**Product**
A benchtop surface plasmon resonance analyser with two flow channels. It scans the angle of incidence on a gold-coated slide and finds where the reflection dips.

**Who needs it**
University and small biotech groups that study binding on surfaces. They share one bench, inject by hand, change slides several times a day and do their own servicing.

**Volume and maker**
- 40 a year.
- We are a general instrument maker: machining, sheet metal, plastics and assembly in house, with suppliers for castings, mouldings, optics, electronics, springs and finishing.

**Measuring**
- Incidence from 42° to 76°, in steps of 0.001° or finer.
- A full sweep in 3 s or less.
- Sample held at a set temperature from 20 to 40 °C.

**Liquids**
- 20 to 350 µl/min in each channel, without a break for hours.
- At least 80 µl of sample per channel from one hand injection.
- 200 ml of buffer carried on the instrument.
- Salt buffers, dilute acids and dilute bleach pass through.

**Size, mass, loads**
- At most 370 wide, 430 deep and 470 mm high when closed.
- At most 12.5 kg, so one person can move it.
- A 20 N pull on the front controls must neither tip nor slide it.

**Must fit**
- Glass slides 20 x 12 x 0.55 mm.
- 22 gauge blunt needles.
- A waste line with a 1/4-28 flat-bottomed fitting.
- 230 V mains through an IEC C14 lead, 40 W at most; USB type B.

**Use and safety**
- Indoor laboratory, 18 to 28 °C.
- Slides are changed, and the optical surface behind them cleaned, without tools.
- Leaks and spills must not reach mains parts.
- IEC 61010-1; no harmful light reaches the user during a slide change.

# The design

**What the brief comes down to**

Three things set the design: 0.001° over a 34° range, liquid close to optics and mains, and 40 sets a year. Forces are small. The largest hand load is 20 N at the knob, 374 mm above the bench: 7.5 N·m about the front feet.

**Scanning the angle**

1. *The slide stands still and two arms swing.* With a fixed light source, the slide would turn through 34° and the detector through 68°, dragging four capillaries and the cooled block along. Here lasers and detectors swing in mirror image about a line in the gold film, from 40° to 78°.

2. *The slide stands upright.* Lying flat with the prism below, it would let every leak run onto the optics. Upright, the liquid side faces forward, the holder drops in from above, and each channel fills from its foot so that air leaves at the top.

3. *One screw drives both arms.* A 1.8° stepper on each arm at 16 microsteps gives 0.11° a step. It would need a reducer of over 110:1, twice, and the two would have to stay in step. Instead a Tr8 x 2 screw moves a bridge on a 9 mm rail, and two 45 mm links push the arms at 80 mm radius. One microstep is 2/3200 = 0.000625 mm. The bridge moves 53 mm per radian at 40° and 92 at 78°, so the coarsest step is 0.0007°.

4. *Springs take out the play.* Each arm has a tension spring, estimated at 5 to 10 N over the scan. At 78° its lever is 40 mm: 0.4 N·m, or 0.4/0.092 = 4.3 N at the bridge. Both arms need about 9 N; the drive is rated for 150 N.

5. *The pivot is one fixed 10 mm shaft.* Each arm runs on two 6800 bearings, preloaded by a wave washer. Shaft, rail and motor bracket all sit on one 10 mm milled plate of 6061, whose fitting holes are reamed in one set-up. Three rubber mounts carry the plate.

**Pressing a cell on a slide**

6. *Half-cylinder prism, R10.* Its centre lies in the film, so the beams meet its surface squarely at every angle. It is bonded into a phenolic holder, which takes the clamp's force and insulates it. The holder hangs under the slide guide; two captive thumb screws free both, and they lift out together for cleaning.

7. *The cell's metal land sets the channel height.* If the seal set it, the height would change with the force. The land stops on the slide and leaves 0.1 mm over 6 x 2 mm, about 1 µl. The silicone seal stands 0.25 proud of its 1 mm groove and is squeezed by a fifth.

8. *Titanium cell.* It bears acids and bleach, and unlike a plastic it carries the block's temperature to the liquid.

9. *Screw actuator with a spring.* The spring is estimated to give 40 N closed; the actuator is rated for 60 N. Its screw holds by itself, so the motor is off while measuring. The carriage opens by 6.5 mm and is also the temperature block, with a 23 mm Peltier element, a milled sink and a 40 mm fan.

**Moving the liquid**

10. *Peristaltic pump, two channels.* A 5 ml syringe would be empty after 14 minutes at 350 µl/min. At an estimated 9 µl a turn, 45 rpm gives about 400 µl/min. The gearmotor is rated for 0.6 N·m; what the tubes need is to be tested.

11. *A bought 12-port valve, turned by hand.* One injection fills two loops in turn. Each is 430 mm of 0.55 bore: 430 x 0.238 = 102 µl.

**Keeping liquid from mains**

12. *A bulkhead divides the case.* Tubes stay in front of it, boards and supply behind. Trays lie under valve, cell, waste outlet and pump; hoses lead from them into the open right tray, where a leak is seen. A roof over supply and inlet sheds spills to slots in the base.

13. *The frame carries the working parts; the covers carry themselves and the deck.* A 6.35 mm base and folded 1.9 mm sheet in 5052 hold optics, pump and controls. The control panel is a channel screwed to both walls of the column, so a pull on the knob doesn't load the covers.

**Making 40 a year**

- Covers and trays: PA12, powder printed and painted, mostly 4 mm thick. Ten moulds for 40 sets are not worth making, and printing allows lugs and overhangs in one piece.
- Frame: laser-cut and folded, with clinch nuts where a thread is needed in thin sheet.
- Optics and clamp: milled 6061, anodised black against stray light; dowels fix what must stay aligned.
- Shaft, spacers and spring posts: turned stainless steel.
- Slide holder and guide: printed in resin.
- Bought: motors, rail, bearings, valve, pump, lasers, prism, Peltier element, fans, supply, inlet.

**Leads and tubes**

- Each arm's four fine wires run from a clip on the head, through a free loop of 140 mm that never bends under R18, to a fixed clip.
- The front harness sags below its grommet, so drops fall off before they reach it.

**Assembly and service**

1. Feet, supply, upright, bulkhead and column go on the base.
2. The optics are built on their plate, the lasers aimed, the cover fitted, and the module hung on the upright.
3. Drip tray, boards, rear panel, splash roof and pump follow, then the control panel with valve and waste outlet.
4. The body's halves slide on from the sides; upper body, fascia, deck, slide holder, lid, trays and bottle close it.

For service, step 4 is undone in reverse: the halves come last and draw off sideways, once suction tubes and drain hoses are pulled from the right one.

**Check against the brief**

- Range: met, 40° to 78°.
- Step: met as commanded, 0.0007° at the coarsest place; how well the arms follow single microsteps is to be tested. There is no encoder, so lost steps show only at the home switch.
- Sweep: met, 54.6 mm at 28 mm/s = 2 s. That leaves 1 s of the 3 s for ramps, and 28 mm/s² is enough for it.
- Temperature, 20 to 40 °C in a room at 18 to 28 °C: to be tested.
- Flow: to be tested, as the volume a turn is an estimate. Hours without a break: met, as 200 ml at 2 x 0.35 ml/min lasts 286 minutes.
- Sample: met, 102 µl per channel.
- Buffer: met, 250 ml bottle.
- Chemical resistance: to be tested, chiefly on silicone seal and pump tubes.
- Size: met, 330 x 390 x 426 mm over needle port and feet.
- Mass: met, 11 kg estimated.
- 20 N pull: met. Weight is 108 N, so it stands if its centre lies 70 mm behind the front feet, and it lies near mid-depth, 149 mm behind them. Rubber feet need a friction of only 0.19; on a dry bench they give 0.5 or more.
- Slide, needle, waste line and C14: met. The holder is 20.4 mm wide inside for the 20 mm slide, the seal's 0.7 bore grips a 0.72 needle, and the waste outlet has 7 mm of 1/4-28 thread. The rear panel takes a C14 inlet.
- USB: still open. The rear panel has a 13 x 14 opening for the type B socket, but the socket has yet to be drawn on the main board.
- Power, 40 W: to be tested.
- Slide change without tools: met. A pocket closed 4 mm inside the holder's edge would take a pin and tweezers, so the holder is a fork, open over 17 mm. It lifts out by hand, and a fingertip between its tines pushes the slide up 12 mm, clear of its lips. There 28 - 18 = 10 mm stay open above the slide, and everything below it. It lies only 1.5 - 0.55 = 0.95 mm deep, so finger and thumb take it by its long edges.
- Cleaning without tools: met; two thumb screws free guide and prism.
- Spills and IEC 61010-1: to be tested.
- Light: to be tested. The 1 mW lasers lose their supply when the lid opens.

**Trade-offs, accepted and open**

- The lid's hinges give 0.9 N·m of friction against an estimated 0.8 N·m of weight. The margin is thin, and a lid that drops can hurt a hand. Not accepted: the painted lid must be weighed and stronger hinge inserts chosen before release.
- The swinging lid reaches about 760 mm above the bench.
- Each cell inlet holds 12 mm of 0.6 bore, 3.4 µl, more than the channel itself.
- The right tray holds under 100 ml to its low rim: enough for leaks, not for a burst bottle. This is still open: the low rim has to rise from 36 mm to the 58 mm of the rest, which makes the tray 30 mm deep instead of 8.

design.py (build123d, millimetres) builds the pieces and their assembly, and ends with product, the parts list, where each made piece names the folder of its shop programs. Its other words: bodies: what moves as one, the first standing still; joins: how the copies of a body hold; joints: a tree, each at 0 in the pose drawn; stops: copies that meet at the end of a range; loops: pins that close a linkage; couples: gears, screws, belts and cables; followers: pushed along until they touch; springs: their two ends; cables: drawn only; order: each copy with the way it comes from, and how far; show: about six seconds of the product at work; yearly: how many are made in a year; spec: the ratings, loads, sizes and flows of such a product; drives: what moves each axis; tools: tool points with their payload; unit: two parts of one bought reducer or screw. Part 1 of 5:

FILE: design.py
"""Benchtop angle-scanning surface plasmon resonance analyser with two flow channels."""
import functools
import math

from build123d import *


# ---- Housing
WALL = 4
GAP = 0.5  # between two covers
DRAFT = math.tan(math.radians(1))  # the bays widen outward
HALF_WIDTH, SIDE_R, WIDEST_Y = 165, 1150, -85  # the side walls bow in plan
REAR_Y, REAR_R = 212, 370  # so does the rear wall
FRONT_R, CROWN_R, CROWN_RUN = 1250, 540, 550  # bow of the front and crown of the top, across the width; the crown doubles in this run rearward
PROFILE = [(-156, -20), (-160, 70), (-163, 160), (-164, 230), (-162, 290), (-156, 338), (-146, 370), (-130, 396), (-114, 412),
           (-99, 420), (-75, 424), (-20, 426), (60, 424), (140, 418), (230, 406)]  # front and top in the middle, (y, z)
SHOULDER_R, EDGE_R = 18, 4
CHEEK_X, BAY_Y, BAY_R = 57, -22, 15  # the bottle bays beside the column
OVERHANG_Z, OVERHANG_R = 189, 10
SEAM_Z, SKIRT_Z, SKIRT_R = 278, 366, 15
LID_INSET, LID_REAR_INSET, LID_CORNER_R, LID_REAR_GAP = 20, 14, 8, 3
HOOD_HALF, HOOD_TOP, HOOD_R, HOOD_Y, HOOD_ROOT_Y, HOOD_EDGE_R, HOOD_BLEND_R = 50, 421, 32, -153, -60, 2, 2.5
SCOOP_X, SCOOP_Z, SCOOP_Y, SCOOP_R, SCOOP_RIM_R = (52, 94), 321, -128, 18, 3  # finger scoop under the lid's edge
VENT_Y, VENT_Z, VENT_SIZE, VENT_R, VENT_BEVEL = -75, 276, (64, 66), 7, 1.5
MESH_T, MESH_SIZE, MESH_HOLE, MESH_PITCH, MESH_COUNT = 0.76, (72, 74), 3, 5.2, 12
WASTE_AT, WASTE_D = (-CHEEK_X, -141, 259), 12
FASCIA_HALF, FASCIA_Z, FASCIA_TOP_R, FASCIA_EDGE_R = 45, (10, 414), 27, 5
FASCIA_Y, FASCIA_BOW_Z, FASCIA_BOW_R, FASCIA_BACK_Y = -176.5, 190, 1300, -143
DIP_STEP, DIP_EDGE_R = 1.2, 1  # the fascia steps back below a resonance curve
DIP = [(-48, 202), (-37, 203), (-24, 206), (-16, 201), (-11, 188), (-6, 168), (-2, 152), (0, 144), (4, 144), (6, 152), (9, 166), (16, 181), (27, 190), (48, 195)]
WINDOW_HALF, WINDOW_Z, WINDOW_R, WINDOW_RIM, WINDOW_EDGE_R = 28, (278, 394), (12, 18), 8, 2  # corner radii: lower, upper
WINDOW_BEVEL = [(0, -1), (0, 5), (12, 13)]  # how far the window has widened, at a height above the panel
PANEL_TILT, KNOB_Y, KNOB_Z, PORT_DROP = 6, -152, 374, 57
KNOB_D, KNOB_H, WING_L, WING_W, WING_H, WING_BEVEL = 38, 8, 32, (8, 11, 6), 9, 4  # the wing's width at tail, middle and tip; its tail is bevelled
TRAY_Y, TRAY_BOW_R, TRAY_CORNER_R, TRAY_WALL, TRAY_FOOT_R, TRAY_RIM_R = -166, 850, 22, 5, 7, 1.5
TRAY_Z, TRAY_FLOOR, TRAY_LOW, TRAY_HIGH = 10, 28, 36, 58
TRAY_SIDE_RAMP, TRAY_FRONT_RAMP = (-39, -48), (73, 81)  # where the rim drops: y on the side, x on the front
BOTTLE_AT, BOTTLE_SIDE, BOTTLE_SHOULDER, BOTTLE_HIGH, BOTTLE_NECK = (127, -106), 56, 90, 122, 28
HINGE_Y, HINGE_Z, HINGE_HALF, HINGE_R, KNUCKLE_R, LID_OPEN = 204, 403, 35, 4.5, 6, 110
HINGE_BARREL, HINGE_PIN, HEEL_BEAM = (7, 16), (4, 14), (55, 186, 382)  # friction inserts; the beam's half width, front and underside

# ---- Frame
FOOT_H, BASE_T, SHEET_T, THIN_T, BEND_R = 12, 6.35, 1.9, 1.21, 2
BASE_Z, TURN = FOOT_H + BASE_T, BEND_R + SHEET_T  # TURN: what a bend takes of each leg
BASE_INSET, BASE_TRAY_INSET, FLANGE, RELIEF, CORNER_R = 2, 11, 22, 3, 3
BASE_EDGE_BREAK = 0.3  # round the rim and the slots, on both faces
FEET = [(side * x, y) for side in (-1, 1) for x, y in ((142, -132), (98, 150))]
TRAY_PEGS, PEG_D = [(85, -125), (130, -55)], 10  # right tray
BODY_BOSSES = [(side * x, y) for side in (-1, 1) for x, y in ((146, 30), (120, 168), (44, -143))]
SEAM_LUGS = [(side * x, y) for side in (-1, 1) for x, y in ((134, 30), (106, 150))] + [(130, -112), (-46, -122)]
DECK_Z, DECK_LUGS = 384, [(side * x, y) for side in (-1, 1) for x, y in ((132, 0), (115, 115))]
DECK_TOP = DECK_Z + SHEET_T
LUG_R, LUG_T, LUG_DEEP = 6, 4, 10
LID_POSTS, POST_D = [(-115, 5), (115, 5)], 12
FASCIA_FEET = [(-22, -140), (22, -140)]
HOOK_HALF, HOOK_T, HOOK_DROP = 10, 3, 4  # the fascia hangs in a notch of the control panel
LIP_H, LIP_T, SHELF_T = 3, 2, 2.5  # the lip at the seam; the shelf over the rear panel
NOTCH_HALF = 39  # the column's front is open behind the fascia
PANEL_HALF, PANEL_TOP, PANEL_TOP_R, PANEL_FOOT = 38, 31, 20, 225  # the control panel is a channel; below its face, its flanges straddle the column
PANEL_FLANGE, PANEL_SCREWS = [(-135, 380, 3), (-116, 275, 20), (-116, 170, 3), (-146, 170, 3)], [(-124, 212), (-136, 178)]  # (y, z): a flange's free edge, and its screws
UPRIGHT_X, UPRIGHT_TOP, UPRIGHT_SPINE, BULKHEAD_Y, BULKHEAD_HALF, BULKHEAD_TOP = 67, 382, 34, -16, 150, 186
COLUMN_HALF, COLUMN_Y, COLUMN_Z, COLUMN_FOOT_Y = PANEL_HALF - SHEET_T, (-150, -26), (34, 228), -128
BACK_Y, BACK_HALF, BACK_TOP, BACK_FOOT_X = 190, 100, SEAM_Z - GAP, 40
UPRIGHT_FEET = [(UPRIGHT_X + 15, y) for y in (15, 85, 165)]
BULKHEAD_FEET = [(x, BULKHEAD_Y + 15) for x in (-130, -55, 20)]
COLUMN_FEET = [(side * (COLUMN_HALF - 15), y) for side in (1, -1) for y in (-115, -40)]
BACK_FEET = [(x, BACK_Y + SHEET_T - 15) for x in (-85, -35)]
COLUMN_TIES = [(side * (COLUMN_HALF - 15), z) for side in (1, -1) for z in (60, 165)]  # (x, z) on the bulkhead
BACK_TIES = [(UPRIGHT_X + SHEET_T - 15, z) for z in (40, 250)]  # (x, z) on the rear panel
WEB_TIES = [(BULKHEAD_Y + 14, z) for z in (50, 170)]  # (y, z) on the upright
ROOF_X, ROOF_Z, ROOF_RIM, ROOF_TIES = (-105, 5), 131, 18, [(x, 142) for x in (-90, -46)]  # over the supply; (x, z) on bulkhead and rear panel
DRAIN_Y, DRAIN_SLOT = (40, 100), (50, 5)  # in the base, under the roof's open edge
DRIP_HALF, DRIP_Y, DRIP_H, DRIP_WALL, DRIP_TONGUE, DRIP_SCREWS = 39, (-113, -18), 12, 2, (35.5, -163), [(-28.5, -118), (24, -118)]  # tongue: half width, front
SPOUT_Y, SPOUT, HOSE_X, HOSE_D = -105, (4, 6, 13), 78, 8  # spout: bore, outside, length
PAN_FALL = math.tan(math.radians(3))  # the floors of shield and pump tray fall toward the front
SHIELD_X, SHIELD_Y, SHIELD_Z, SHIELD_SCREWS = (-26, COLUMN_HALF), (-155, -94), (299, 308), [(-145, 304), (-130, 304)]  # over the clamp motor; (y, z) on the control panel
SHIELD_DRAIN, SHIELD_PIPE = (20, -150), (5, 8, 243)  # pipe: bore, outside, lower end
PUMP_TRAY_X, PUMP_TRAY_Y, PUMP_TRAY_Z, PUMP_SPOUT_Y = (63, 134), (-80, BULKHEAD_Y), (252, 266), -75
PUMP_TRAY_BACK, PUMP_TRAY_SCREWS = ((74, 126), 279, 3), [(x, 272) for x in (82, 118)]  # back: sides, top, thick; (x, z) on the upright
INTAKE_AT, INTAKE_SLOT, INTAKE_PITCH, INTAKE_COUNT = (115, 80), (30, 5), 11, 7  # slots in the base
SUPPLY_AT, SUPPLY_SINK, INLET_AT, REAR_FAN_AT, EARTH_AT = (-50, 70), 7, (-68, 90), (0, 100), (-15, 42)
DECK_EARTH_AT, STUD_L = (-60, 160), (15, 10)  # earth studs: on the rear panel, under the deck
GRILLE_SLOT, GRILLE_PITCH, GRILLE_LENGTHS = 4, 7, (34, 48, 54, 56, 54, 48, 34)
GROMMET_HOLE, UPRIGHT_WAYS, FRONT_WAY = 20, [(105, 295), (150, 205), (25, 90)], (105, 235)  # cable ways: (y, z) and (x, z)
TUBE_WAY, TUBE_WAY_D = (122, -100), 8  # in the overhang's floor, above the bottle

# ---- Boards
BOARD_T, STANDOFF_H = 1.6, 8
BOARD_X = UPRIGHT_X + STANDOFF_H
MAIN_BOARD, MAIN_BOARD_AT, MAIN_BOARD_HOLES = (140, 110), (119, 115), (57, 50)  # size; middle (y, z); holes from the middle
LASER_BOARD, LASER_BOARD_AT, LASER_BOARD_HOLES = (60, 40), (70, 240), (25, 15)
USB_DROP, USB_RISE, USB_CUT = 35, 5.5, (13, 14)  # USB type B socket: below the board's middle, above its face
DETECTOR_BOARD, DETECTOR_PLUG = ((-15.5, 15.5), (-9, 19)), (0, 14)
SOCKETS = {"supply": (-62, -28), "rear fan": (-62, -8), "cooler fan": (-62, 6), "fuse": (-62, 20), "cooler": (-62, 34), "pump": (-22, 48), "clamp": (6, 48), "scan": (34, 48),
           "closed": (-44, -48), "open": (-34, -48), "holder": (-24, -48), "valve": (-15, -48), "block": (-7, -48), "sink": (1, -48), "laser": (11, -48), "detector": (23, -48),
           "home": (34, -48), "lid": (43, -48)}  # on the main board, from its middle
LASER_SOCKETS, SOCKET_H = {"left": (-10, 14), "right": (10, 14), "main": (0, -14)}, 6

# ---- Goniometer, from the middle of the gold film
FILM_AT = (-9, -10, 295)
ANGLE, ANGLE_RANGE, HOME_ANGLE, OVERRUN = 60, (40, 78), 39, 1.5  # of incidence: as drawn, in use, at the home switch, and on to the stops
PLATE_X, PLATE_Y, PLATE_HALF, TONGUE_Y, TONGUE_Z = (51, 61), (-10, 149), 103, -100, (-42, 14)
MOUNTS = [(12, 75), (12, -75), (130, 50)]  # rubber buffers, (y, z)
HOME_HOLE, PLATE_EARTH_AT = 5.8, (118, -85)
LEAD_AT, LEAD_POST_L, LEAD_WAY_Z, LEAD_HOLE, LEAD_ROOM = (100, 66), (45, 55), 80, (8, 1.5), 13  # the arms' leads: fixed clips, their posts, and grommets in holes (across, long), sunk from behind
SHAFT_D, SHAFT_THREAD, SHAFT_HEAD, SHAFT_FLATS, SHAFT_X = 10, 8, (12.5, 2), 11, (19, 73.5)
PIVOT_BEARING, LINK_BEARING = (10, 19, 5), (4, 9, 4)  # 6800 and 684: bore, outside, width
PIVOT_SPACER, OUTER_SPACER, LINK_SPACER = (10.1, 12.5, 3), (15.5, 18.9, 2), (4.1, 5.5, 2)
HUB_D, HUB_L, HUB_LIP, BLADE_T, BLADE_HALF, ARM_L = 28, 14, 1, 8, 7, 80
DETECTOR_ARM_X, LASER_ARM_X = 33, 34  # the arms' flat backs
HEAD_SPAN, HEAD_HALF, HEAD_X, HEAD_SCREW, HEAD_DOWELS, SPRING_SEAT = (52, 70), 6, -18, 61, (55, 67), 40  # along the arm
CHANNEL_X, LASER_SIZE, POLARISER, APERTURE, BAFFLE, DIODE_ROOM = 4.5, (6, 18), (16, 6, 1), 0.6, 5, (8.1, 3)
LASER_HALF, LASER_SEAT, LASER_COLLAR, LASER_ROOM, LASER_SET_SCREW, DETECTOR_SCREW_X = 8, 55, 2, 7.4, 66, 12
AIM_OFFSET, AIM_SCREW = 3, (6, 0.75)  # from a laser's axis; length and tip of the cone-point screws
CLIP_BORE, CLIP_WIDE, CLIP_T, CLIP_SCREW, CLIP_END, CLIP_LEGS = 3, 10, 1.2, 9.5, 14.5, 2.6  # nylon P-clip; screw and end from the lead's axis; both legs together
CLIP_AT = (56, 4.5)  # on each head: along the arm, and from the film's middle, far from the links' planes
LINK_L, LINK_EYE, LINK_HALF, BRIDGE_HALF = 45, 14, 4, 50
BRIDGE_X, BRIDGE_Y, BRIDGE_MID, BRIDGE_EYE, NUT_BOSS_X, NUT_BOSS_Y, NUT_BOSS_HALF = (34, 41), (-12, 17), 21, 12, 16, 9, 12
SCREW_X, RAIL_Y, RAIL_L, MOTOR_Y, BRACKET_T, BRACKET_HALF = 28.5, 77.5, 95, 141, 8, 24
LEDGE, RAIL_PIN, RAIL_PIN_PROUD, RAIL_PIN_Y = (18, 2.5, 2), (3, 10), 1.5, 30  # datums: the bridge's ledge for the runner, and two pins for the rail
BRACKET_SCREW_Z, BRACKET_DOWEL_Z = 7, 20.5
STOP_Z, STOP_PIN, STOP_PAD, PAD_BORE = 16.5, (6, 24), (8, 8), 5.6
SPRING_X, SPRING_SIZE, SPRING_ANCHOR = 46.5, (6, 0.7), (100, 25)  # outside, wire
POST_PIN, POST_BODY, POST_GROOVE, POST_TIP = (2.96, 6), 6, (3, 1.5), 2
HOME_Z, FLAG_D, FLAG_X, SWITCH_HOLES = -43, 3, 48, 9.5
COVER_X, COVER_Y, COVER_HALF, COVER_WINDOW = (-23, 49), (-5.9, 144), 100, (-17, 40)  # inside of the web to the rim; window: left edge, half height
COVER_POSTS = [(y, side * z) for side in (-1, 1) for y, z in ((62, 91), (134, 90))]
COVER_HATCH = (20.5, 21)  # right and rear edge of the opening through which the prism lifts out
GASKET_T, GASKET_W = 3, 6

# ---- Prism, flow cell and clamp, from the middle of the gold film
BED_HALF, BED_Y, BED_Z, BED_SCREWS, BED_DOWELS = 16, (-8, 1, 20), (-38, -28), (-20, -53, -86), (-36, -70)  # rear edges: at the plate, under the prism, of the fingers
BED_WINDOW, BED_DRAIN = ((20, 36), (-88, -22)), ((-7, 7), (-34, -12))
SLIDE_SIZE, ELASTOMER_T, PRISM_R, PRISM_HALF = (20, 12, 0.55), 0.5, 10, 8
CRADLE_Y, CRADLE_HALF, CRADLE_RIB, CRADLE_TOE, CRADLE_SCREW_X, CRADLE_PLAY = (11, 19), 5, 2, (3, 8, -13), 12.5, 0.04  # toe: front, rear, underside
MOUNT_HALF, MOUNT_Y, MOUNT_TOP, MOUNT_STEP, MOUNT_SCREWS, MOUNT_DOWELS = 16.5, (-12, 23), 10, 2, (11.5, -2), (12.5, 14)
SUMP_HALF, SUMP_Z, DAM_Y, DAM_Z, POCKET_R = 5.5, -20, (1, 2.5), -16, 3.5
HOLDER_HALF, HOLDER_Y, HOLDER_Z, HOLDER_PLAY, HOLDER_TIP, HOLDER_KEY = 14, (-2.5, 1.5), (-9, 117), 0.2, 1.2, (2, 1.4)  # key: high, thick
HOLDER_WINDOW, HOLDER_RELIEF = (17, 28, 3), 8.8  # window: between the holder's tines; width, top, corner radius
SLOT_Y, SLOT_LEAD, SLIDE_PLAY, SLIDE_LEAD, SLIDE_ROOM = (-2.9, 1.6), 1, 0.2, 0.5, 14  # the holder's slot; the slide's grooves, and the open room above their lips
GUIDE_PLAY, GUIDE_WALL, GUIDE_GAP, GUIDE_FUNNEL = 0.3, (2, 1), (11, 42), 2  # walls: at the sides, at front and rear; gap for cell and beams: half width, top
GUIDE_Y, GUIDE_FLANGE, GUIDE_SCREWS = (-3.2, 1.9), ((-21, 24), (-6.2, 34), 4), [(-12, 27), (17, 27)]
GUIDE_BOSS, GUIDE_RECESS, RETAINER = (12, 7), (7, 4.5), (3, 6, 0.8)  # under a thumb screw; the room in which its retaining washer rises, and that washer
GUIDE_TOE, GUIDE_EYE, PRISM_SCREW_L, PRISM_SPRING = (8, 4.5), 4.2, 12, (5.5, 0.5, 6)  # toe: wide, thick; spring: outside, wire, fitted
BALL_AT, BALL_BODY, BALL_D, BALL_STROKE = (11.5, 6.5), (3, 7), 1.5, 0.4  # ball plungers, (x, z)
SENSOR_AT, SENSOR_SIZE = (12.5, 2), (3, 9)
CELL_HALF, CELL_Y, CELL_Z, CELL_GRIP, CELL_LEAD, NOSE_SIZE = 9, (-22, -3), (-6, 10.5), (4, 28), 1, (16, 11)  # grip: thick, top
SEAL_WIDE, SEAL_SQUEEZE, SEAL_GROOVE = 1, 0.25, (1.6, 1)  # groove: wide, deep
CHANNEL = (2, 6, 0.1)  # one microlitre
CELL_WAYS, CELL_BORE = [(6, -13.5, 2.2, 1.2), (3.5, -6, -2.5, 0.6)], 0.6  # outlet and inlet: the port's x and y, the height at which it meets the channel, the bore; the bore under a port
CELL_PIN_X, CELL_PIN_Y, LATCH_Z, LATCH_SPARE, LATCH_HOLE, LATCH_RAMP = 5, -18, 12, 0.8, 4.3, 2
CARRIAGE_HALF, CARRIAGE_Y, CARRIAGE_Z, LATCH_TOP = 16, (-64, -14.5), (-25, 2), 19
ROD_X, ROD_Z, ROD_SIZE, ROD_SEAT, BUSH = 10, -18, (6, 90), 6, (6, 8, 10)
PUSH_Z, CLAMP_STROKE, CLAMP_FLOAT, CLAMP_SPRING, PUSH_SCREW_L = -13, 8, 1.5, (8, 1.2, 12), 20  # spring: outside, wire, fitted
CLAMP_BRACKET_Y, CLAMP_BRACKET_TOP, CLAMP_BRACKET_SCREW_X = (-100, -90), 3, 5
CLAMP_FLAG = (-52, -8)
COOLER_AT, PELTIER_SIZE, COOLER_SCREW_Y = (-43, -10), (23, 3.6), 17.5
SINK_SIZE, SINK_BASE, SINK_FIN, SINK_GAP, SINK_PITCH, SINK_GAPS, SINK_SUNK = (45, 56), 3, 7, 1.6, 2.6, 10, (7.5, 4)
PROBE_AT, PROBE_SIZE = (-28, -4), (3, 10)
FUSE_AT, FUSE_SIZE, FUSE_LEADS, FUSE_SLOT = (-42, -4), (5.8, 2.3, 5.8), (3.7, 1, 5), (9, 2.5, 8)  # insulated case; sleeved leads: pitch, across, long; slot: long, wide, deep

# ---- Fluidics
PUMP_AT, PUMP_MOUNTS, PUMP_OPENING = (100, 325), (18, 36), 48  # (x, z) on the upright
VALVE_D, VALVE_SHAFT, VALVE_FLATS, VALVE_SHAFT_TOP, VALVE_SCREW_Y, VALVE_THROW = 44, 6, 5, 7, 12, 30
KNOB_RECESS, KNOB_SCREW_Z, WING_SCALLOP = (33, 2), 5.2, (7, 1.5)
PORT_STEPS, PORT_FLATS, PORT_THREAD = [(19, 3), (16, 11), (11, 20)], 14, (10, 1, 10)  # (diameter, height); the middle step is a hexagon; M10 x 1 and its length
FITTING_THREAD, FITTING_PORT, CAPILLARY_D = (3.5, 0.635, 4.5), (2.9, 7, 5.8), 1.6  # 6-40 UNF and its length in the port; flat-bottom port: core, depth, thread
FITTING_HEAD, FERRULE = (4.76, 1.5, 5.5), (2.8, 2.2, 1.9, 4)  # hexagon 3/16 inch: across, from, to; collar: across, high; cone's tip: across, high
NEEDLE_SEAL, NEEDLE_LEAD = (0.7, 2.8, 5), (1.8, 1.5)  # for a 22 gauge needle: bore, outside, length; its funnel: across, deep
WASTE_NOSE, WASTE_THREAD, WASTE_NUT, WASTE_NECK, WASTE_HEAD = (10.8, 12), (12, 1), (17, 4), (18, 24), (26, 32)  # nose, neck and head: across, and where they end; M12 x 1
WASTE_PORT, WASTE_BORE, WASTE_FEED = (6.35, 0.907, 7, 5.5, 9), 2.4, 1.2  # flat-bottom port 1/4-28 UNF: thread, pitch, its length, core, depth
WASTE_PORT_Z, WASTE_ANGLES, WASTE_TURN = 28, (90, 45, 0), 20  # three 6-40 ports round the head; the last stands so far above the level
TUBE_CLIP_AT, DRIVER_HOLE = (-131.5, 325), 8  # (y, z) on the control panel

# ---- Fastener holes
CLEAR = {2.5: 2.9, 3: 3.4, 4: 4.5}
COARSE = {3: 4, 4: 4.8}  # where bent, moulded or printed pieces meet
PITCH = {2.5: 0.45, 3: 0.5, 4: 0.7, 8: 1.25}
COUNTERBORE = {2.5: 5, 3: 6, 4: 7.5}
CLINCH_HOLE = {3: 4.2, 4: 5.4}
RUN_OUT, LEAD_IN, PRESS, SLIP, BOND = 2, 0.3, 0.02, 0.1, 0.02  # core hole beyond a thread; chamfer at a seat's mouth; play for retaining compound
DOWEL_PRESS, DOWEL_SLIP = 3 - PRESS, 3 + PRESS  # reamed for ISO 2338 pins

NEMA17, NEMA11 = (42.3, 31, 22), (28, 23, 22)  # side, hole pitch, pilot
SCAN_MOTOR_L, SCAN_SCREW, SCAN_LEAD = 40, (8, 100), 2
NUT_FLANGE, NUT_BARREL, NUT_CIRCLE = (22, 3.5), (10.2, 10, 5), 16  # barrel: across, below and above the flange's seat
RAIL_SECTION, RAIL_WAIST, RAIL_PITCH, RAIL_SINK, RAIL_HIGH = (9, 6.5), 7.4, 20, 3.5, 10
RUNNER, RUNNER_BLOCK, RUNNER_HOLES = (28.9, 20, 8), 18.9, (5, 7.5)
SMALL_FAN, LARGE_FAN = (40, 10, 32, 3.5, 5, 37.4, 21, 2), (60, 25, 50, 4.3, 4, 57, 31, 3)  # side, depth, hole pitch, hole, flange, bore, hub, struts
FAN_SUNK = (6, 3)  # the small fan's recesses for its screws
SUPPLY, SUPPLY_HOLES, SUPPLY_STEP, SUPPLY_PITCH = (99, 82, 30), (37, 31), 17, 9.5
INLET_CUT, INLET_SCREW_X, INLET_T, INLET_BEHIND, INLET_PINS_Y, ROCKER_Y, ROCKER_TILT = (27.5, 47.5), 20, 3, 24, -13.5, 14, 9
BUFFER, BUFFER_PLATE, BUFFER_STUD, BUFFER_NUT = (15, 15), 1.5, 10, 4
FOOT_D, FOOT_SEAT = (17, 20), 3.4
PLUNGER_THREAD, PLUNGER_PIN, PLUNGER_HEX, PLUNGER_KNOB = (8, 15), (4, 4), (10, 5), (18, 17)
SWITCH_FLANGE, SWITCH_BODY, SWITCH_SLOT = (6, 25.4, 2.5), (13, 9), 5
ACTUATOR_L, ACTUATOR_NOSE, ACTUATOR_SHAFT = 34, (10, 13), 8
VALVE_Z, VALVE_ROTOR, VALVE_CIRCLE = (-30, -44), (33, 4), 29  # stator's two faces; rotor seal; circle of the ports
PUMP_PLATE, ROLLER_CIRCLE, ROLLER_D, PUMP_SHAFT, PUMP_TUBE_D, PUMP_CHANNELS = (56, 88, 5), 25, 5, 6, 2.2, (14, 24)
REED_SIZE, REED_OFFSET, MAGNET_RECESS, GLUE = (23, 14, 6), 7, 0.2, 0.05  # the magnet's pole faces one blade of the reed
PUMP_TRACK, PUMP_TAIL, SHOE_PIN, TENSIONER_X = 15.7, -30, (-24, 6), 24


# ---- Features
X, Y, Z = Vector(1, 0, 0), Vector(0, 1, 0), Vector(0, 0, 1)
CUT = Mode.SUBTRACT
STANDING = (Align.CENTER, Align.CENTER, Align.MIN)
PANEL = Location((0, KNOB_Y, KNOB_Z), (90 - PANEL_TILT, 0, 0))  # the control panel's face, at the knob; z points out


def facing(at, way, x_dir=None):
    """A place whose z axis points along way."""
    return Plane(origin=at, x_dir=x_dir, z_dir=way).location


def block(x, y, z, mode=Mode.ADD):
    """A box between three pairs of limits."""
    with Locations((min(x), min(y), min(z))):
        return Box(*(abs(b - a) for a, b in (x, y, z)), align=Align.MIN, mode=mode)


def posts(places, way, d, length, mode=Mode.ADD):
    """Cylinders that start at places and run along way."""
    with Locations(*[facing(at, way) for at in places]):
        return Cylinder(d / 2, length, align=STANDING, mode=mode)


def holes(places, way, d, depth, lead_in=0):
    """Holes that start at places and run along way, with a chamfer at the mouth."""
    posts(places, way, d, depth, CUT)
    if lead_in:
        with Locations(*[facing(at, way) for at in places]):
            Cone(d / 2 + lead_in, d / 2, lead_in, align=STANDING, mode=CUT)


def tapped(places, way, d, depth):
    """Blind threads, with the core hole running on beyond them."""
    holes(places, way, d, depth)
    holes(places, way, d - PITCH[d], depth + RUN_OUT)


def counterbored(places, way, d, depth, sunk):
    """Clearance holes for cap screws whose heads lie sunk."""
    holes(places, way, CLEAR[d], depth)
    holes(places, way, COUNTERBORE[d], sunk)


def fitting_ports(places, way):
    """Flat-bottom ports, 6-40 UNF, for 1/16 inch capillary: the tube ends on the floor, and the nut presses the ferrule on both."""
    holes(places, way, FITTING_THREAD[0], FITTING_PORT[2])
    holes(places, way, *FITTING_PORT[:2])


def level(points, z):
    return [(x, y, z) for x, y in points]


def at_x(points, x):
    return [(x, y, z) for y, z in points]


def at_y(points, y):
    return [(x, y, z) for x, z in points]


def pattern(middle, half):
    """Four points round a middle."""
    return [(middle[0] + u * half[0], middle[1] + v * half[1]) for u in (-1, 1) for v in (-1, 1)]


def outline(corners, plane=Plane.XY):
    """A polygon whose corners are (u, v) or (u, v, radius)."""
    with BuildSketch() as sketch:
        Polygon(*[c[:2] for c in corners], align=None)
        for c in corners:
            if len(c) == 3:
                fillet(sketch.vertices().sort_by_distance((*c[:2], 0))[0], c[2])
    face = sketch.face()
    return plane * (face if face.normal_at().Z > 0 else -face)


def slab(corners, axis, limits, mode=Mode.ADD):
    """An outline in (y, z), (x, z) or (x, y), drawn out between two limits along X, Y or Z."""
    plane = Plane.YZ.offset(min(limits)) if axis == X else Plane.XZ.offset(-max(limits)) if axis == Y else Plane.XY.offset(min(limits))
    return extrude(outline(corners, plane), abs(limits[1] - limits[0]), mode=mode)


def bend(centre, along, length, start, angle=90, thickness=SHEET_T):
    """A bend in sheet: its axis runs from centre along a direction, and it turns right-handed from the direction start."""
    inside = Vector(centre) + start * BEND_R
    corners = [inside, inside + start * thickness, inside + start * thickness + along * length, inside + along * length]
    return revolve(Face(Wire.make_polygon(corners)), Axis(centre, along), angle)


def turned(profile, mode=Mode.ADD):
    """Revolves (radius, z) corners about the z axis."""
    return revolve(outline(profile, Plane.XZ), Axis.Z, mode=mode)


def arch(half, z, radii, y=0):
    """An upright window shape with lower and upper corner radii, facing the front."""
    corners = [(side * half, height, r) if r else (side * half, height) for side, height, r in
               ((-1, z[0], radii[0]), (1, z[0], radii[0]), (1, z[1], radii[1]), (-1, z[1], radii[1]))]
    return outline(corners, Plane.XZ.offset(-y))


# ---- The housing's skin
def side_x(y, inset=0):
    """Half the housing's width at y."""
    return HALF_WIDTH - SIDE_R + math.sqrt((SIDE_R - inset) ** 2 - (y - WIDEST_Y) ** 2)


def plan(inset, rear_inset, z, corner_r=0):
    """The housing seen from above, running out past its front."""
    with BuildSketch() as sketch:
        with Locations((0, REAR_Y - REAR_R)):
            Circle(REAR_R - rear_inset)
        for side in (-1, 1):
            with Locations(Location((side * (HALF_WIDTH - SIDE_R), WIDEST_Y), 90)):
                Circle(SIDE_R - inset, mode=Mode.INTERSECT)
        with Locations((0, FASCIA_Y - 10)):
            Rectangle(400, 400, align=(Align.CENTER, Align.MAX), mode=CUT)
        if corner_r:
            fillet(sketch.vertices().sort_by(Axis.Y)[-2:], corner_r)
    return Pos(0, 0, z) * sketch.face()


@functools.cache
def dome(wall):
    """Front and top: one profile, carried across the width along the bow and the crown."""
    curve = Edge.make_spline([(y, z, 0) for y, z in PROFILE])
    points = [(curve @ (k / 48)) + (curve % (k / 48)).cross(Z) * wall for k in range(49)]
    sections = []
    for x in (-180, 0, 180):
        moved = [Vector(x, p.X + x * x / (2 * FRONT_R), p.Y - x * x / (2 * CROWN_R) * (1 + (p.X - BAY_Y) / CROWN_RUN)) for p in points]
        corner = Vector(x, moved[-1].Y, moved[0].Z)
        sections.append(Wire([Edge.make_spline(moved), Edge.make_line(moved[-1], corner), Edge.make_line(corner, moved[0])]))
    return Solid.make_loft(sections)


def edges_between(part, first, second):
    """The edges that faces passing the first test share with faces passing the second."""
    ones, others = ({e for f in part.faces() if test(f) for e in f.edges()} for test in (first, second))
    return list(ones & others)


def bay_y(x):
    """The bay's rear wall."""
    return BAY_Y - (HALF_WIDTH - abs(x)) * DRAFT


def bay(side, wall, top):
    """The room beside the column, grown by wall."""
    cheek = CHEEK_X - wall
    with BuildPart() as room:
        extrude(outline([(side * cheek, -220), (side * cheek, bay_y(cheek) + wall, BAY_R + wall), (side * 220, bay_y(220) + wall), (side * 220, -220)]), top + 10)
        if top < SEAM_Z:
            split(bisect_by=Plane((HALF_WIDTH, 0, top), z_dir=(-DRAFT, 0, 1)), keep=Keep.BOTTOM)
            fillet([e for e in room.faces().sort_by(Axis.Z)[-1].edges() if abs(e.center().X) < 200 and e.center().Y > -200], OVERHANG_R + wall)
    return room.part


@functools.cache
def skin(wall):
    """The housing as one solid, or with wall the room inside it."""
    with BuildPart() as body:
        extrude(plan(wall, wall, BASE_Z - bool(wall)), 440)
        add(dome(wall), mode=Mode.INTERSECT)
        is_side = lambda f: f.geom_type == GeomType.CYLINDER and abs(f.center().X) > 100
        fillet(edges_between(body.part, is_side, lambda f: f.geom_type == GeomType.BSPLINE), SHOULDER_R - wall)
        if not wall:
            fillet([e for e in body.faces().sort_by(Axis.Y)[-1].edges() if e.center().Z > BASE_Z + 1], EDGE_R)
        add(bay(-1, wall, 460), mode=CUT)
        if not wall:
            on_bay = lambda p: p.X < 1 - CHEEK_X and p.Y < bay_y(p.X) + 0.1 and (p.X > -CHEEK_X - BAY_R or p.Y > bay_y(p.X) - 0.1)
            is_bay = lambda f: f.geom_type != GeomType.BSPLINE and all(on_bay(v) for v in f.vertices())
            fillet(edges_between(body.part, is_bay, lambda f: not is_bay(f) and f.center().Z > BASE_Z + 1), EDGE_R)
        add(bay(1, wall, OVERHANG_Z + wall), mode=CUT)
    return body.part


@functools.cache
def shell():
    return skin(0) - skin(WALL)


# ---- Covers
@functools.cache
def lid_region(gap, rear_gap):
    """What the lid takes of the housing."""
    with BuildPart() as region:
        extrude(plan(LID_INSET + gap, LID_REAR_INSET + rear_gap, SKIRT_Z + gap, LID_CORNER_R), 80)
        fillet([e for e in region.edges().group_by(Axis.Z)[0] if abs(e.center().X) > 125 and e.length > 100], SKIRT_R - gap)
    return region.part


def seam_band(outside, inside, z, front=BAY_Y + 12):
    """A band along the side and rear walls, between two distances from the skin."""
    with BuildPart() as band:
        extrude(plan(outside, outside, z[0]), z[1] - z[0])
        extrude(plan(inside, inside, z[0]), z[1] - z[0], mode=CUT)
        block((-200, 200), (-200, front), z, CUT)
    return band.part


def lugs(points, z, hole):
    """Round-ended lugs that reach in from the nearest side wall."""
    with BuildPart() as tabs:
        posts(level(points, z[0]), Z, 2 * LUG_R, z[1] - z[0])
        for x, y in points:
            wall_x = CHEEK_X if abs(x) < CHEEK_X else side_x(y + math.copysign(LUG_R, y))
            block((x, math.copysign(wall_x - 1, x)), (y - LUG_R, y + LUG_R), z)
        holes(level(points, z[0]), Z, hole, z[1] - z[0])
    return tabs.part


def vent_window():
    with BuildPart() as window:
        for depth, grow in ((-VENT_BEVEL, 2 * VENT_BEVEL), (VENT_BEVEL, 0), (2 * WALL, 0)):
            with BuildSketch(Plane.YZ.offset(depth - CHEEK_X)):
                with Locations((VENT_Y, VENT_Z)):
                    RectangleRounded(VENT_SIZE[0] + 2 * grow, VENT_SIZE[1] + 2 * grow, VENT_R + grow)
        loft(ruled=True)
    return window.part


def scoop(grow):
    left, right, floor, top = SCOOP_X[0] - grow, SCOOP_X[1] + grow, SCOOP_Z - grow, SKIRT_Z + 30
    with BuildPart() as hollow:
        slab([(left, top), (left, floor, SCOOP_R + grow), (right, floor, SCOOP_R + grow), (right, top)], Y, (FASCIA_Y, SCOOP_Y + grow))
        fillet([e for e in hollow.edges().group_by(Axis.Y)[-1] if e.center().Z < top - 1], 6 + grow)
    return hollow.part


def lower_half(side):
    """The body below the seam: a panel on each side, from the fascia round to the rear panel. Each draws off sideways for service."""
    seats = [(x, y, z, way) for points, z, way in ((SEAM_LUGS, SEAM_Z, -1), (BODY_BOSSES, BASE_Z, 1)) for x, y in points if x * side > 0]
    with BuildPart(mode=Mode.PRIVATE) as fittings:  # tapered lugs
        for x, y, z, way in seats:
            root = CHEEK_X - 1 if abs(x) < CHEEK_X else side_x(y) + 1
            ends = ((x - side * LUG_R, LUG_R, LUG_T), (side * root, LUG_R + 1, LUG_T + 0.5))
            loft([outline([(y - half, z), (y + half, z), (y + half, z + way * thick), (y - half, z + way * thick)], Plane.YZ.offset(at)) for at, half, thick in ends])
            holes([(x, y, z)], way * Z, 5, LUG_T + 1)
        extrude(plan(1, 1, 0), SEAM_Z + 1, mode=Mode.INTERSECT)
    with BuildPart() as body:
        add(shell())
        split(bisect_by=Plane.XY.offset(SEAM_Z - GAP), keep=Keep.BOTTOM)
        block((-side * 2 * HALF_WIDTH, side * NOTCH_HALF), (FASCIA_Y, REAR_Y + 1), (0, SEAM_Z), CUT)
        block((0, side * (BACK_HALF - WALL)), (BACK_Y, REAR_Y + 1), (0, SEAM_Z), CUT)
        add(fittings.part)
    return body.part


def make_left_body():
    inner, foot, reach = WALL - CHEEK_X, VENT_Z - MESH_SIZE[1] / 2 - 2, MESH_SIZE[0] / 2 + 2
    with BuildPart() as body:
        add(lower_half(-1))
        add(vent_window(), mode=CUT)
        slab([(inner, foot), (inner - 1, foot + 1), (inner - 1, SEAM_Z - 5), (inner - 2.5, SEAM_Z), (inner, SEAM_Z)], Y, (VENT_Y - reach, VENT_Y + reach), CUT)  # leads the mesh in
        holes([Vector(WASTE_AT) - X], X, WASTE_D + 0.4, WALL + 2)
    return body.part


def make_right_body():
    with BuildPart() as body:
        add(lower_half(1))
        holes([(*TUBE_WAY, OVERHANG_Z - 2)], Z, TUBE_WAY_D, 2 * WALL)  # for the suction tubes
        holes([(HOSE_X, y, OVERHANG_Z - 2) for y in (SPOUT_Y, PUMP_SPOUT_Y)], Z, HOSE_D + 1, 2 * WALL)  # for the hoses of drip tray and pump tray
    return body.part


def make_upper_body():
    reach = REAR_Y - HINGE_Y + 3  # the lid's heel swings in this
    heel = (HINGE_Y + reach * math.cos(math.radians(LID_OPEN)), HINGE_Z - reach * math.sin(math.radians(LID_OPEN)))
    knuckle = HINGE_HALF + GAP + HINGE_BARREL[1]
    with BuildPart(mode=Mode.PRIVATE) as knuckles:
        block((-knuckle - 30, knuckle + 30), (REAR_Y - 2 * LID_REAR_INSET, REAR_Y), (HINGE_Z - reach - WALL, HINGE_Z + reach))
        add(skin(WALL), mode=Mode.INTERSECT)
    with BuildPart(mode=Mode.PRIVATE) as beam:  # takes the push of the open lid's heel
        block((-HEEL_BEAM[0], HEEL_BEAM[0]), (HEEL_BEAM[1], REAR_Y), (HEEL_BEAM[2], HINGE_Z - HINGE_R - GAP))
        add(skin(WALL), mode=Mode.INTERSECT)
        posts([(-knuckle, HINGE_Y, HINGE_Z)], X, 2 * KNUCKLE_R, 2 * knuckle)
    with BuildPart(mode=Mode.PRIVATE) as openings:
        add([vent_window(), scoop(0), lid_region(0, 0)])
        block((-NOTCH_HALF, NOTCH_HALF), (FASCIA_Y, SCOOP_Y), (SEAM_Z - 1, SKIRT_Z + 1))
    with BuildPart(mode=Mode.PRIVATE) as hinge:
        notch = (-HINGE_HALF - GAP, HINGE_HALF + GAP)
        block(notch, (HINGE_Y - reach, HINGE_Y + reach), (HINGE_Z - HINGE_R - GAP, HINGE_Z + reach))
        slab([(HINGE_Y, HINGE_Z), heel, (HINGE_Y + reach, heel[1]), (HINGE_Y + reach, HINGE_Z)], X, notch)  # the heel stops on its slope
        posts([(-knuckle, HINGE_Y, HINGE_Z)], X, HINGE_BARREL[0], 2 * knuckle)
        for side in (-1, 1):
            posts([(side * knuckle, HINGE_Y, HINGE_Z)], side * X, HINGE_BARREL[0] + GAP, knuckle)
    with BuildPart(mode=Mode.PRIVATE) as lining:  # behind the scoop
        add(scoop(WALL))
        add(skin(WALL), mode=Mode.INTERSECT)
    with BuildPart(mode=Mode.PRIVATE) as lip:  # hangs inside the lower halves and backs the seam
        add(seam_band(WALL - 1, WALL + GAP + LIP_T, (SEAM_Z, SEAM_Z + LIP_H)))
        add(seam_band(WALL + GAP, WALL + GAP + LIP_T, (SEAM_Z - LIP_H, SEAM_Z)))
        for x, y in SEAM_LUGS:
            block((x, 2 * x), (y - LUG_R - 2, y + LUG_R + 2), (SEAM_Z - LIP_H, SEAM_Z + LIP_H), CUT)
        block((-BACK_HALF - 2, BACK_HALF + 2), (BACK_Y - 5, REAR_Y), (SEAM_Z - LIP_H, SEAM_Z + LIP_H), CUT)
    with BuildPart(mode=Mode.PRIVATE) as shelf:  # over the rear panel
        extrude(plan(1, 1, SEAM_Z), SHELF_T)
        block((-BACK_HALF, BACK_HALF), (BACK_Y + GAP, REAR_Y), (SEAM_Z, SEAM_Z + SHELF_T), Mode.INTERSECT)
    with BuildPart() as body:
        add(shell())
        split(bisect_by=Plane.XY.offset(SEAM_Z))
        add([lining.part, knuckles.part, lip.part, shelf.part])
        add(openings.part, mode=CUT)
        in_scoop = lambda p: SCOOP_X[0] - GAP < p.X < SCOOP_X[1] + GAP and p.Y < SCOOP_Y + GAP and p.Z > SCOOP_Z - GAP
        is_scoop = lambda f: f.geom_type != GeomType.BSPLINE and all(in_scoop(v) for v in f.vertices())
        fillet(edges_between(body.part, is_scoop, lambda f: f.geom_type == GeomType.BSPLINE), SCOOP_RIM_R)
        add(beam.part)
        add(hinge.part, mode=CUT)
        add([lugs(SEAM_LUGS, (SEAM_Z, SEAM_Z + LUG_T), COARSE[4]), lugs(DECK_LUGS, (DECK_Z - LUG_DEEP, DECK_Z), 5)])
    return body.part


def make_lid():
    with BuildPart(mode=Mode.PRIVATE) as room:  # inside the lid, less its legs and the hinge's tongue
        add(skin(WALL))
        posts(level(LID_POSTS, DECK_TOP), Z, POST_D, HOOD_TOP - DECK_Z + 10, CUT)
        block((-HINGE_HALF, HINGE_HALF), (REAR_Y - 2 * LID_REAR_INSET, REAR_Y), (HINGE_Z, HOOD_TOP), CUT)
    with BuildPart(mode=Mode.PRIVATE) as extent:
        add(lid_region(GAP, LID_REAR_GAP))
        block((-HINGE_HALF, HINGE_HALF), (REAR_Y - 2 * LID_REAR_INSET, REAR_Y + 1), (HINGE_Z, HOOD_TOP))
        block((-200, 200), (FASCIA_Y - 20, HOOD_Y), (0, 2 * HOOD_TOP), CUT)
    with BuildPart() as lid:
        add(skin(0))
        extrude(arch(HOOD_HALF, (SKIRT_Z - 20, HOOD_TOP), (0, HOOD_R), HOOD_ROOT_Y), HOOD_ROOT_Y - FASCIA_Y)  # the hood wraps the fascia's top
        is_dome = lambda f: f.geom_type == GeomType.BSPLINE
        is_hood = lambda f: not is_dome(f) and abs(f.center().X) < HOOD_HALF + 1 and f.center().Z > SKIRT_Z - 19 and f.center().Y < 0
        fillet(edges_between(lid.part, is_dome, is_hood), HOOD_BLEND_R)
        add(extent.part, mode=Mode.INTERSECT)
        fillet([e for e in lid.edges().group_by(Axis.Y)[0] if e.center().Z > SKIRT_Z + 1], HOOD_EDGE_R)
        add(room.part, mode=CUT)
        extrude(arch(FASCIA_HALF + 2 * GAP, (SKIRT_Z - 20, FASCIA_Z[1] + 2 * GAP), (0, FASCIA_TOP_R + 2 * GAP), -90), 80, mode=CUT)
        posts([(-HINGE_HALF, HINGE_Y, HINGE_Z)], X, 2 * HINGE_R, 2 * HINGE_HALF)
        holes([(*LID_POSTS[0], DECK_TOP)], Z, 6.2, 3.2)  # for the magnet
        for side in (-1, 1):
            holes([(side * HINGE_HALF, HINGE_Y, HINGE_Z)], -side * X, HINGE_PIN[0], HINGE_PIN[1] + 1)  # the friction inserts' knurled pins are pressed in
    return lid.part


def behind_bow(back):
    """What lies behind the fascia's bowed face, set back by back."""
    reach = 240
    y, sag = FASCIA_Y + back, reach ** 2 / (2 * FASCIA_BOW_R)
    with BuildSketch(Plane.YZ, mode=Mode.PRIVATE) as section:
        with BuildLine():
            bow = Bezier((y + sag, FASCIA_BOW_Z - reach), (y - sag, FASCIA_BOW_Z), (y + sag, FASCIA_BOW_Z + reach))
            Polyline(bow @ 1, (0, FASCIA_BOW_Z + reach), (0, FASCIA_BOW_Z - reach), bow @ 0)
        make_face()
    return extrude(section.sketch, 2 * FASCIA_HALF, both=True, mode=Mode.PRIVATE)


def fascia_slab(inset, back):
    """The bowed band."""
    with BuildPart() as band:
        extrude(arch(FASCIA_HALF - inset, (FASCIA_Z[0] + inset, FASCIA_Z[1] - inset), (0, FASCIA_TOP_R - inset), FASCIA_BACK_Y + inset), 50)
        add(behind_bow(back), mode=Mode.INTERSECT)
        if not inset:
            fillet([e for e in band.faces().sort_by(Axis.Y)[0].edges() if e.center().Z > FASCIA_Z[0] + 1], FASCIA_EDGE_R)
    return band.part


def on_panel(grow, out):
    """The window's shape, grown, at a height above the control panel."""
    face = arch(WINDOW_HALF + grow, (WINDOW_Z[0] - KNOB_Z - grow, WINDOW_Z[1] - KNOB_Z + grow), [r + grow for r in WINDOW_R], -out)
    return PANEL * Rot(-90, 0, 0) * face

def make_fascia():
    seat, back = PANEL_TOP - HOOK_T, -SHEET_T - SLIP
    with BuildPart(mode=Mode.PRIVATE) as hook:  # drops over the control panel and draws the rim onto it
        slab([(seat - HOOK_T, 0), (seat + LEAD_IN, 0), (seat + LEAD_IN, back), (seat - HOOK_T, back - 1), (seat - HOOK_T, back - HOOK_T), (seat + HOOK_T, back - HOOK_T),
              (seat + HOOK_T, HOOK_T), (seat - HOOK_T, HOOK_T)], X, (-HOOK_HALF, HOOK_HALF))
    with BuildPart(mode=Mode.PRIVATE) as upper:
        add(fascia_slab(0, 0))
        with BuildSketch(Plane.XZ.offset(130)):
            with BuildLine():
                Spline(*DIP)
                Polyline(DIP[-1], (DIP[-1][0], 450), (DIP[0][0], 450), DIP[0])
            make_face()
        extrude(amount=60, mode=Mode.INTERSECT)
        fillet([e for e in upper.faces().sort_by(Axis.Z)[0].edges() if e.center().Y < FASCIA_BACK_Y - 1], DIP_EDGE_R)
    with BuildPart(mode=Mode.PRIVATE) as fittings:  # the rim that lies on the control panel, and two feet
        extrude(on_panel(WINDOW_RIM, 0), 30)
        for x, y in FASCIA_FEET:
            block((x - LUG_R, x + LUG_R), (FASCIA_Y, y), (BASE_Z, BASE_Z + LUG_DEEP))
        add(behind_bow(2 * DIP_STEP), mode=Mode.INTERSECT)
        posts(level(FASCIA_FEET, BASE_Z), Z, 2 * LUG_R, LUG_DEEP)
        holes(level(FASCIA_FEET, BASE_Z), Z, 5, LUG_DEEP)
    with BuildPart() as fascia:
        add(fascia_slab(0, DIP_STEP))
        add(upper.part)
        add(fascia_slab(WALL, DIP_STEP + WALL), mode=CUT)
        add(dome(-GAP), mode=CUT)
        add([fittings.part, PANEL * hook.part])
        window = loft([on_panel(*section) for section in WINDOW_BEVEL], ruled=True, mode=CUT)
        is_bow = lambda f: f.geom_type == GeomType.EXTRUSION
        fillet([e for f in fascia.faces().filter_by(is_bow) for e in f.edges() if window.distance_to(e @ 0.5) < 0.01], WINDOW_EDGE_R)
    return fascia.part


def tray_plan(inset, z, inner_inset=0):
    """The left tray from above."""
    clear = GAP + inner_inset
    inner = -CHEEK_X - clear
    with BuildSketch() as sketch:
        add(outline([(inner, -200), (inner, bay_y(inner) - clear, BAY_R - clear), (-200, bay_y(200) - clear), (-200, -200)]))
        with Locations((SIDE_R - HALF_WIDTH, WIDEST_Y)):
            Circle(SIDE_R - inset, mode=Mode.INTERSECT)
        with Locations((0, TRAY_Y + TRAY_BOW_R)):
            Circle(TRAY_BOW_R - inset, mode=Mode.INTERSECT)
        fillet(sketch.vertices().sort_by_distance((-200, -200, 0))[0], TRAY_CORNER_R - inset)
        if inner_inset:
            fillet([sketch.vertices().sort_by_distance(p)[0] for p in ((-200, 0, 0), (0, -200, 0))], 3)
    return Pos(0, 0, z) * sketch.face()


def make_left_tray():
    def ramp(top, foot):
        return [(top + 12, TRAY_HIGH + 10), (top + 12, TRAY_HIGH), (top, TRAY_HIGH, 8), (foot, TRAY_LOW, 16), (-200, TRAY_LOW), (-200, TRAY_HIGH + 10)]
    pegs = [(-x, y) for x, y in TRAY_PEGS]
    with BuildPart(mode=Mode.PRIVATE) as drop:
        slab(ramp(*TRAY_SIDE_RAMP), X, (-200, -120))
        slab(ramp(-TRAY_FRONT_RAMP[0], -TRAY_FRONT_RAMP[1]), Y, (-200, -120))
    with BuildPart(mode=Mode.PRIVATE) as flap:  # reaches across the column's edge to the fascia
        posts([(0, TRAY_Y + TRAY_BOW_R, TRAY_Z)], Z, 2 * TRAY_BOW_R, TRAY_HIGH - TRAY_Z)
        fillet(flap.edges().group_by(Axis.Z)[0], TRAY_FOOT_R)
        block((-CHEEK_X - 2, -FASCIA_HALF - GAP), (FASCIA_Y, TRAY_Y + TRAY_WALL + 1), (TRAY_Z + 1.5, TRAY_HIGH), Mode.INTERSECT)
    with BuildPart(mode=Mode.PRIVATE) as well:
        extrude(tray_plan(TRAY_WALL, TRAY_FLOOR, TRAY_WALL), 50)
        fillet(well.edges().group_by(Axis.Z)[0], 2.5)
    with BuildPart() as tray:
        extrude(tray_plan(0, TRAY_Z), TRAY_HIGH - TRAY_Z)
        fillet([e for e in tray.edges().group_by(Axis.Z)[0] if e.geom_type == GeomType.CIRCLE and e.radius > BAY_R], TRAY_FOOT_R)
        add(flap.part)
        add([well.part, drop.part], mode=CUT)
        is_rim = lambda f: f.center().Z > TRAY_LOW - 0.1 and f.normal_at().Z > 0.1
        fillet(edges_between(tray.part, is_rim, lambda f: not is_rim(f)), TRAY_RIM_R)
        extrude(tray_plan(BASE_TRAY_INSET + WALL, TRAY_FLOOR - WALL, WALL), -TRAY_FLOOR, mode=CUT)  # hollow underneath, inside a rim that stands on the base all round
        extrude(tray_plan(BASE_TRAY_INSET - 2, BASE_Z), -BASE_Z, mode=CUT)
        posts(level(pegs, BASE_Z), Z, 2 * PEG_D, TRAY_FLOOR - BASE_Z - 1)
        posts(level(pegs, BASE_Z), -Z, PEG_D, WALL)
    return tray.part


def make_right_tray():
    with BuildPart() as tray:
        add(mirror(make_left_tray(), Plane.YZ, mode=Mode.PRIVATE))
    return tray.part


def make_bottle():
    """Square HDPE bottle, 250 ml."""
    sections = ((0, BOTTLE_SIDE - 6, 5), (3, BOTTLE_SIDE, 8), (BOTTLE_SHOULDER, BOTTLE_SIDE, 8), (BOTTLE_SHOULDER + 12, BOTTLE_NECK + 2, BOTTLE_NECK / 2))
    with BuildPart() as bottle:
        for z, side, r in sections:
            with BuildSketch(Plane.XY.offset(z)):
                RectangleRounded(side, side, r)
        loft(ruled=True)
        fillet(bottle.edges().filter_by_position(Axis.Z, BOTTLE_SHOULDER - 0.1, BOTTLE_SHOULDER + 0.1), 5)
        posts([(0, 0, BOTTLE_SHOULDER)], Z, BOTTLE_NECK, BOTTLE_HIGH - BOTTLE_SHOULDER)
        posts([(0, 0, BOTTLE_SHOULDER + 15), (0, 0, BOTTLE_HIGH - 2)], Z, BOTTLE_NECK + 3, 2)
        with BuildSketch(Plane.XY.offset(3)):
            RectangleRounded(BOTTLE_SIDE - 2, BOTTLE_SIDE - 2, 7)
        extrude(amount=BOTTLE_SHOULDER - 6, mode=CUT)
        holes([(0, 0, BOTTLE_HIGH)], -Z, BOTTLE_NECK - 3, BOTTLE_HIGH / 2)
    return bottle.part


# ---- Frame
SUPPLY_PLACE = Location((*SUPPLY_AT, BASE_Z), 90)
SUPPLY_SCREWS = pattern(SUPPLY_AT, SUPPLY_HOLES[::-1])
BASE_THREADS = FEET + UPRIGHT_FEET + BULKHEAD_FEET + BACK_FEET
BASE_HOLES = BODY_BOSSES + FASCIA_FEET + COLUMN_FEET
BOARD_POSTS = pattern(MAIN_BOARD_AT, MAIN_BOARD_HOLES) + pattern(LASER_BOARD_AT, LASER_BOARD_HOLES)
MODULE_MOUNTS = [(FILM_AT[1] + y, FILM_AT[2] + z) for y, z in MOUNTS]
INLET_SCREWS = [(INLET_AT[0] + side * INLET_SCREW_X, INLET_AT[1]) for side in (-1, 1)]
REAR_FAN_SCREWS = pattern(REAR_FAN_AT, [LARGE_FAN[2] / 2] * 2)
USB_AT = (BOARD_X + BOARD_T + USB_RISE, MAIN_BOARD_AT[1] - USB_DROP)
FOOT_TANGENT = BASE_Z + TURN  # where a standing sheet turns into its foot


def flange(start, end, low, high):
    """Corners of a flange that runs from its bend at start to a free edge at end."""
    return [(start, low), (end, low, CORNER_R), (end, high, CORNER_R), (start, high)]


def swapped(corners):
    return [(c[1], c[0], *c[2:]) for c in corners]


def make_base_plate():
    with BuildPart() as base:
        with BuildSketch(Plane.XY.offset(FOOT_H)) as sketch:
            add(plan(BASE_INSET, BASE_INSET, 0, LID_CORNER_R))
            with Locations((0, BAY_Y + 1)):
                Rectangle(400, 400, align=(Align.CENTER, Align.MAX), mode=CUT)
            with BuildSketch(mode=Mode.ADD) as front:  # set back under the trays
                add(plan(BASE_TRAY_INSET, BASE_TRAY_INSET, 0))
                with Locations((0, TRAY_Y + TRAY_BOW_R)):
                    Circle(TRAY_BOW_R - BASE_TRAY_INSET, mode=Mode.INTERSECT)
                fillet(front.vertices().sort_by(Axis.Y)[:2], TRAY_CORNER_R - BASE_TRAY_INSET)
            with Locations(INTAKE_AT):
                with GridLocations(0, INTAKE_PITCH, 1, INTAKE_COUNT):
                    SlotOverall(*INTAKE_SLOT, mode=CUT)
            with Locations(*[(ROOF_X[0], y) for y in DRAIN_Y]):
                SlotOverall(*DRAIN_SLOT, rotation=90, mode=CUT)
        extrude(amount=BASE_T)
        holes(level(BASE_THREADS, FOOT_H), Z, 4, BASE_T)
        holes(level(BASE_HOLES, FOOT_H), Z, COARSE[4], BASE_T)
        holes([(side * x, y, FOOT_H) for x, y in TRAY_PEGS for side in (-1, 1)], Z, PEG_D + GAP, BASE_T)
        holes(level(SUPPLY_SCREWS, FOOT_H), Z, CLEAR[3], BASE_T, (SUPPLY_SINK - CLEAR[3]) / 2)
    return base.part


def make_upright():
    """Carries the optics on its left, the boards on its right and the pump on its front flange; it is flanged all round, and tied to bulkhead and rear panel."""
    x, front, rear, low = (UPRIGHT_X, UPRIGHT_X + SHEET_T), BULKHEAD_Y + TURN, BACK_Y - TURN, FOOT_TANGENT + RELIEF
    top, high = UPRIGHT_TOP - TURN, UPRIGHT_TOP - TURN - RELIEF
    with BuildPart() as upright:
        slab([(front, low), (front + RELIEF, FOOT_TANGENT), (rear - RELIEF, FOOT_TANGENT), (rear, low), (rear, high), (rear - RELIEF, top), (front + RELIEF, top), (front, high)], X, x)
        bend((UPRIGHT_X + TURN, front, low), Z, high - low, -X)
        slab(flange(UPRIGHT_X + TURN, BULKHEAD_HALF, low, high), Y, (BULKHEAD_Y, BULKHEAD_Y + SHEET_T))
        for z, start, face in ((FOOT_TANGENT, -Z, BASE_Z), (top, -X, UPRIGHT_TOP - SHEET_T)):
            bend((UPRIGHT_X + TURN, front + RELIEF, z), Y, rear - front - 2 * RELIEF, start)
            slab(flange(UPRIGHT_X + TURN, UPRIGHT_X + FLANGE, front + RELIEF, rear - RELIEF), Z, (face, face + SHEET_T))
        bend((UPRIGHT_X - BEND_R, rear, low), Z, high - low, X)
        slab(flange(UPRIGHT_X - BEND_R, x[1] - UPRIGHT_SPINE, low, high), Y, (BACK_Y - SHEET_T, BACK_Y))
        holes(level(UPRIGHT_FEET, BASE_Z), Z, COARSE[4], SHEET_T)
        holes(at_x(MODULE_MOUNTS + WEB_TIES, UPRIGHT_X), X, COARSE[4], SHEET_T)
        holes(at_x(BOARD_POSTS, UPRIGHT_X), X, CLINCH_HOLE[3], SHEET_T)
        holes(at_x(UPRIGHT_WAYS, UPRIGHT_X), X, GROMMET_HOLE, SHEET_T)
        holes(at_y(BACK_TIES, BACK_Y), -Y, CLINCH_HOLE[4], SHEET_T)
        holes(at_y(pattern(PUMP_AT, PUMP_MOUNTS) + PUMP_TRAY_SCREWS, BULKHEAD_Y), Y, CLINCH_HOLE[4], SHEET_T)
        holes(at_y([FRONT_WAY], BULKHEAD_Y), Y, GROMMET_HOLE, SHEET_T)
        with BuildSketch(Plane.XZ.offset(-BULKHEAD_Y)):
            with Locations(PUMP_AT):
                RectangleRounded(PUMP_OPENING, PUMP_OPENING, CORNER_R)
        extrude(amount=-SHEET_T, mode=CUT)
    return upright.part


def make_bulkhead():
    """Parts the column from the supply, and braces the upright sideways."""
    left, x, y, low = -BULKHEAD_HALF, UPRIGHT_X - TURN, BULKHEAD_Y + TURN, FOOT_TANGENT + RELIEF
    with BuildPart() as bulkhead:
        slab([(left, FOOT_TANGENT), (x - RELIEF, FOOT_TANGENT), (x, low), (x, BULKHEAD_TOP), (left, BULKHEAD_TOP, CORNER_R)], Y, (BULKHEAD_Y, BULKHEAD_Y + SHEET_T))
        bend((left, y, FOOT_TANGENT), X, x - RELIEF - left, -Y)
        slab(swapped(flange(y, BULKHEAD_Y + FLANGE, left, x - RELIEF)), Z, (BASE_Z, BASE_Z + SHEET_T))
        bend((x, y, low), Z, BULKHEAD_TOP - low, -Y)
        slab(flange(y, BULKHEAD_Y + FLANGE, low, BULKHEAD_TOP), X, (UPRIGHT_X - SHEET_T, UPRIGHT_X))
        holes(level(BULKHEAD_FEET, BASE_Z), Z, COARSE[4], SHEET_T)
        holes(at_y(COLUMN_TIES + ROOF_TIES, BULKHEAD_Y), Y, COARSE[4], SHEET_T)
        holes(at_x(WEB_TIES, UPRIGHT_X), -X, CLINCH_HOLE[4], SHEET_T)
    return bulkhead.part


def make_splash_roof():
    """Sheds what is spilt from above past the supply and the mains inlet, to the slots in the base."""
    turn, (left, right), front, top = BEND_R + THIN_T, ROOF_X, BULKHEAD_Y + SHEET_T, ROOF_Z + ROOF_RIM
    x, y0, y1, z = right - turn, front + turn, BACK_Y - turn, ROOF_Z + turn
    with BuildPart() as roof:
        slab([(left, y0), (x - RELIEF, y0), (x, y0 + RELIEF), (x, y1 - RELIEF), (x - RELIEF, y1), (left, y1)], Z, (ROOF_Z, ROOF_Z + THIN_T))
        for y, start, face in ((y0, -Y, front), (y1, -Z, BACK_Y - THIN_T)):
            bend((left, y, z), X, x - RELIEF - left, start, thickness=THIN_T)
            slab(swapped(flange(z, top, left, x - RELIEF)), Y, (face, face + THIN_T))
            holes(at_y(ROOF_TIES, face), Y, CLINCH_HOLE[4], THIN_T)
        bend((x, y0 + RELIEF, z), Y, y1 - y0 - 2 * RELIEF, X, thickness=THIN_T)
        slab(swapped(flange(z, top, y0 + RELIEF, y1 - RELIEF)), X, (right - THIN_T, right))
    return roof.part
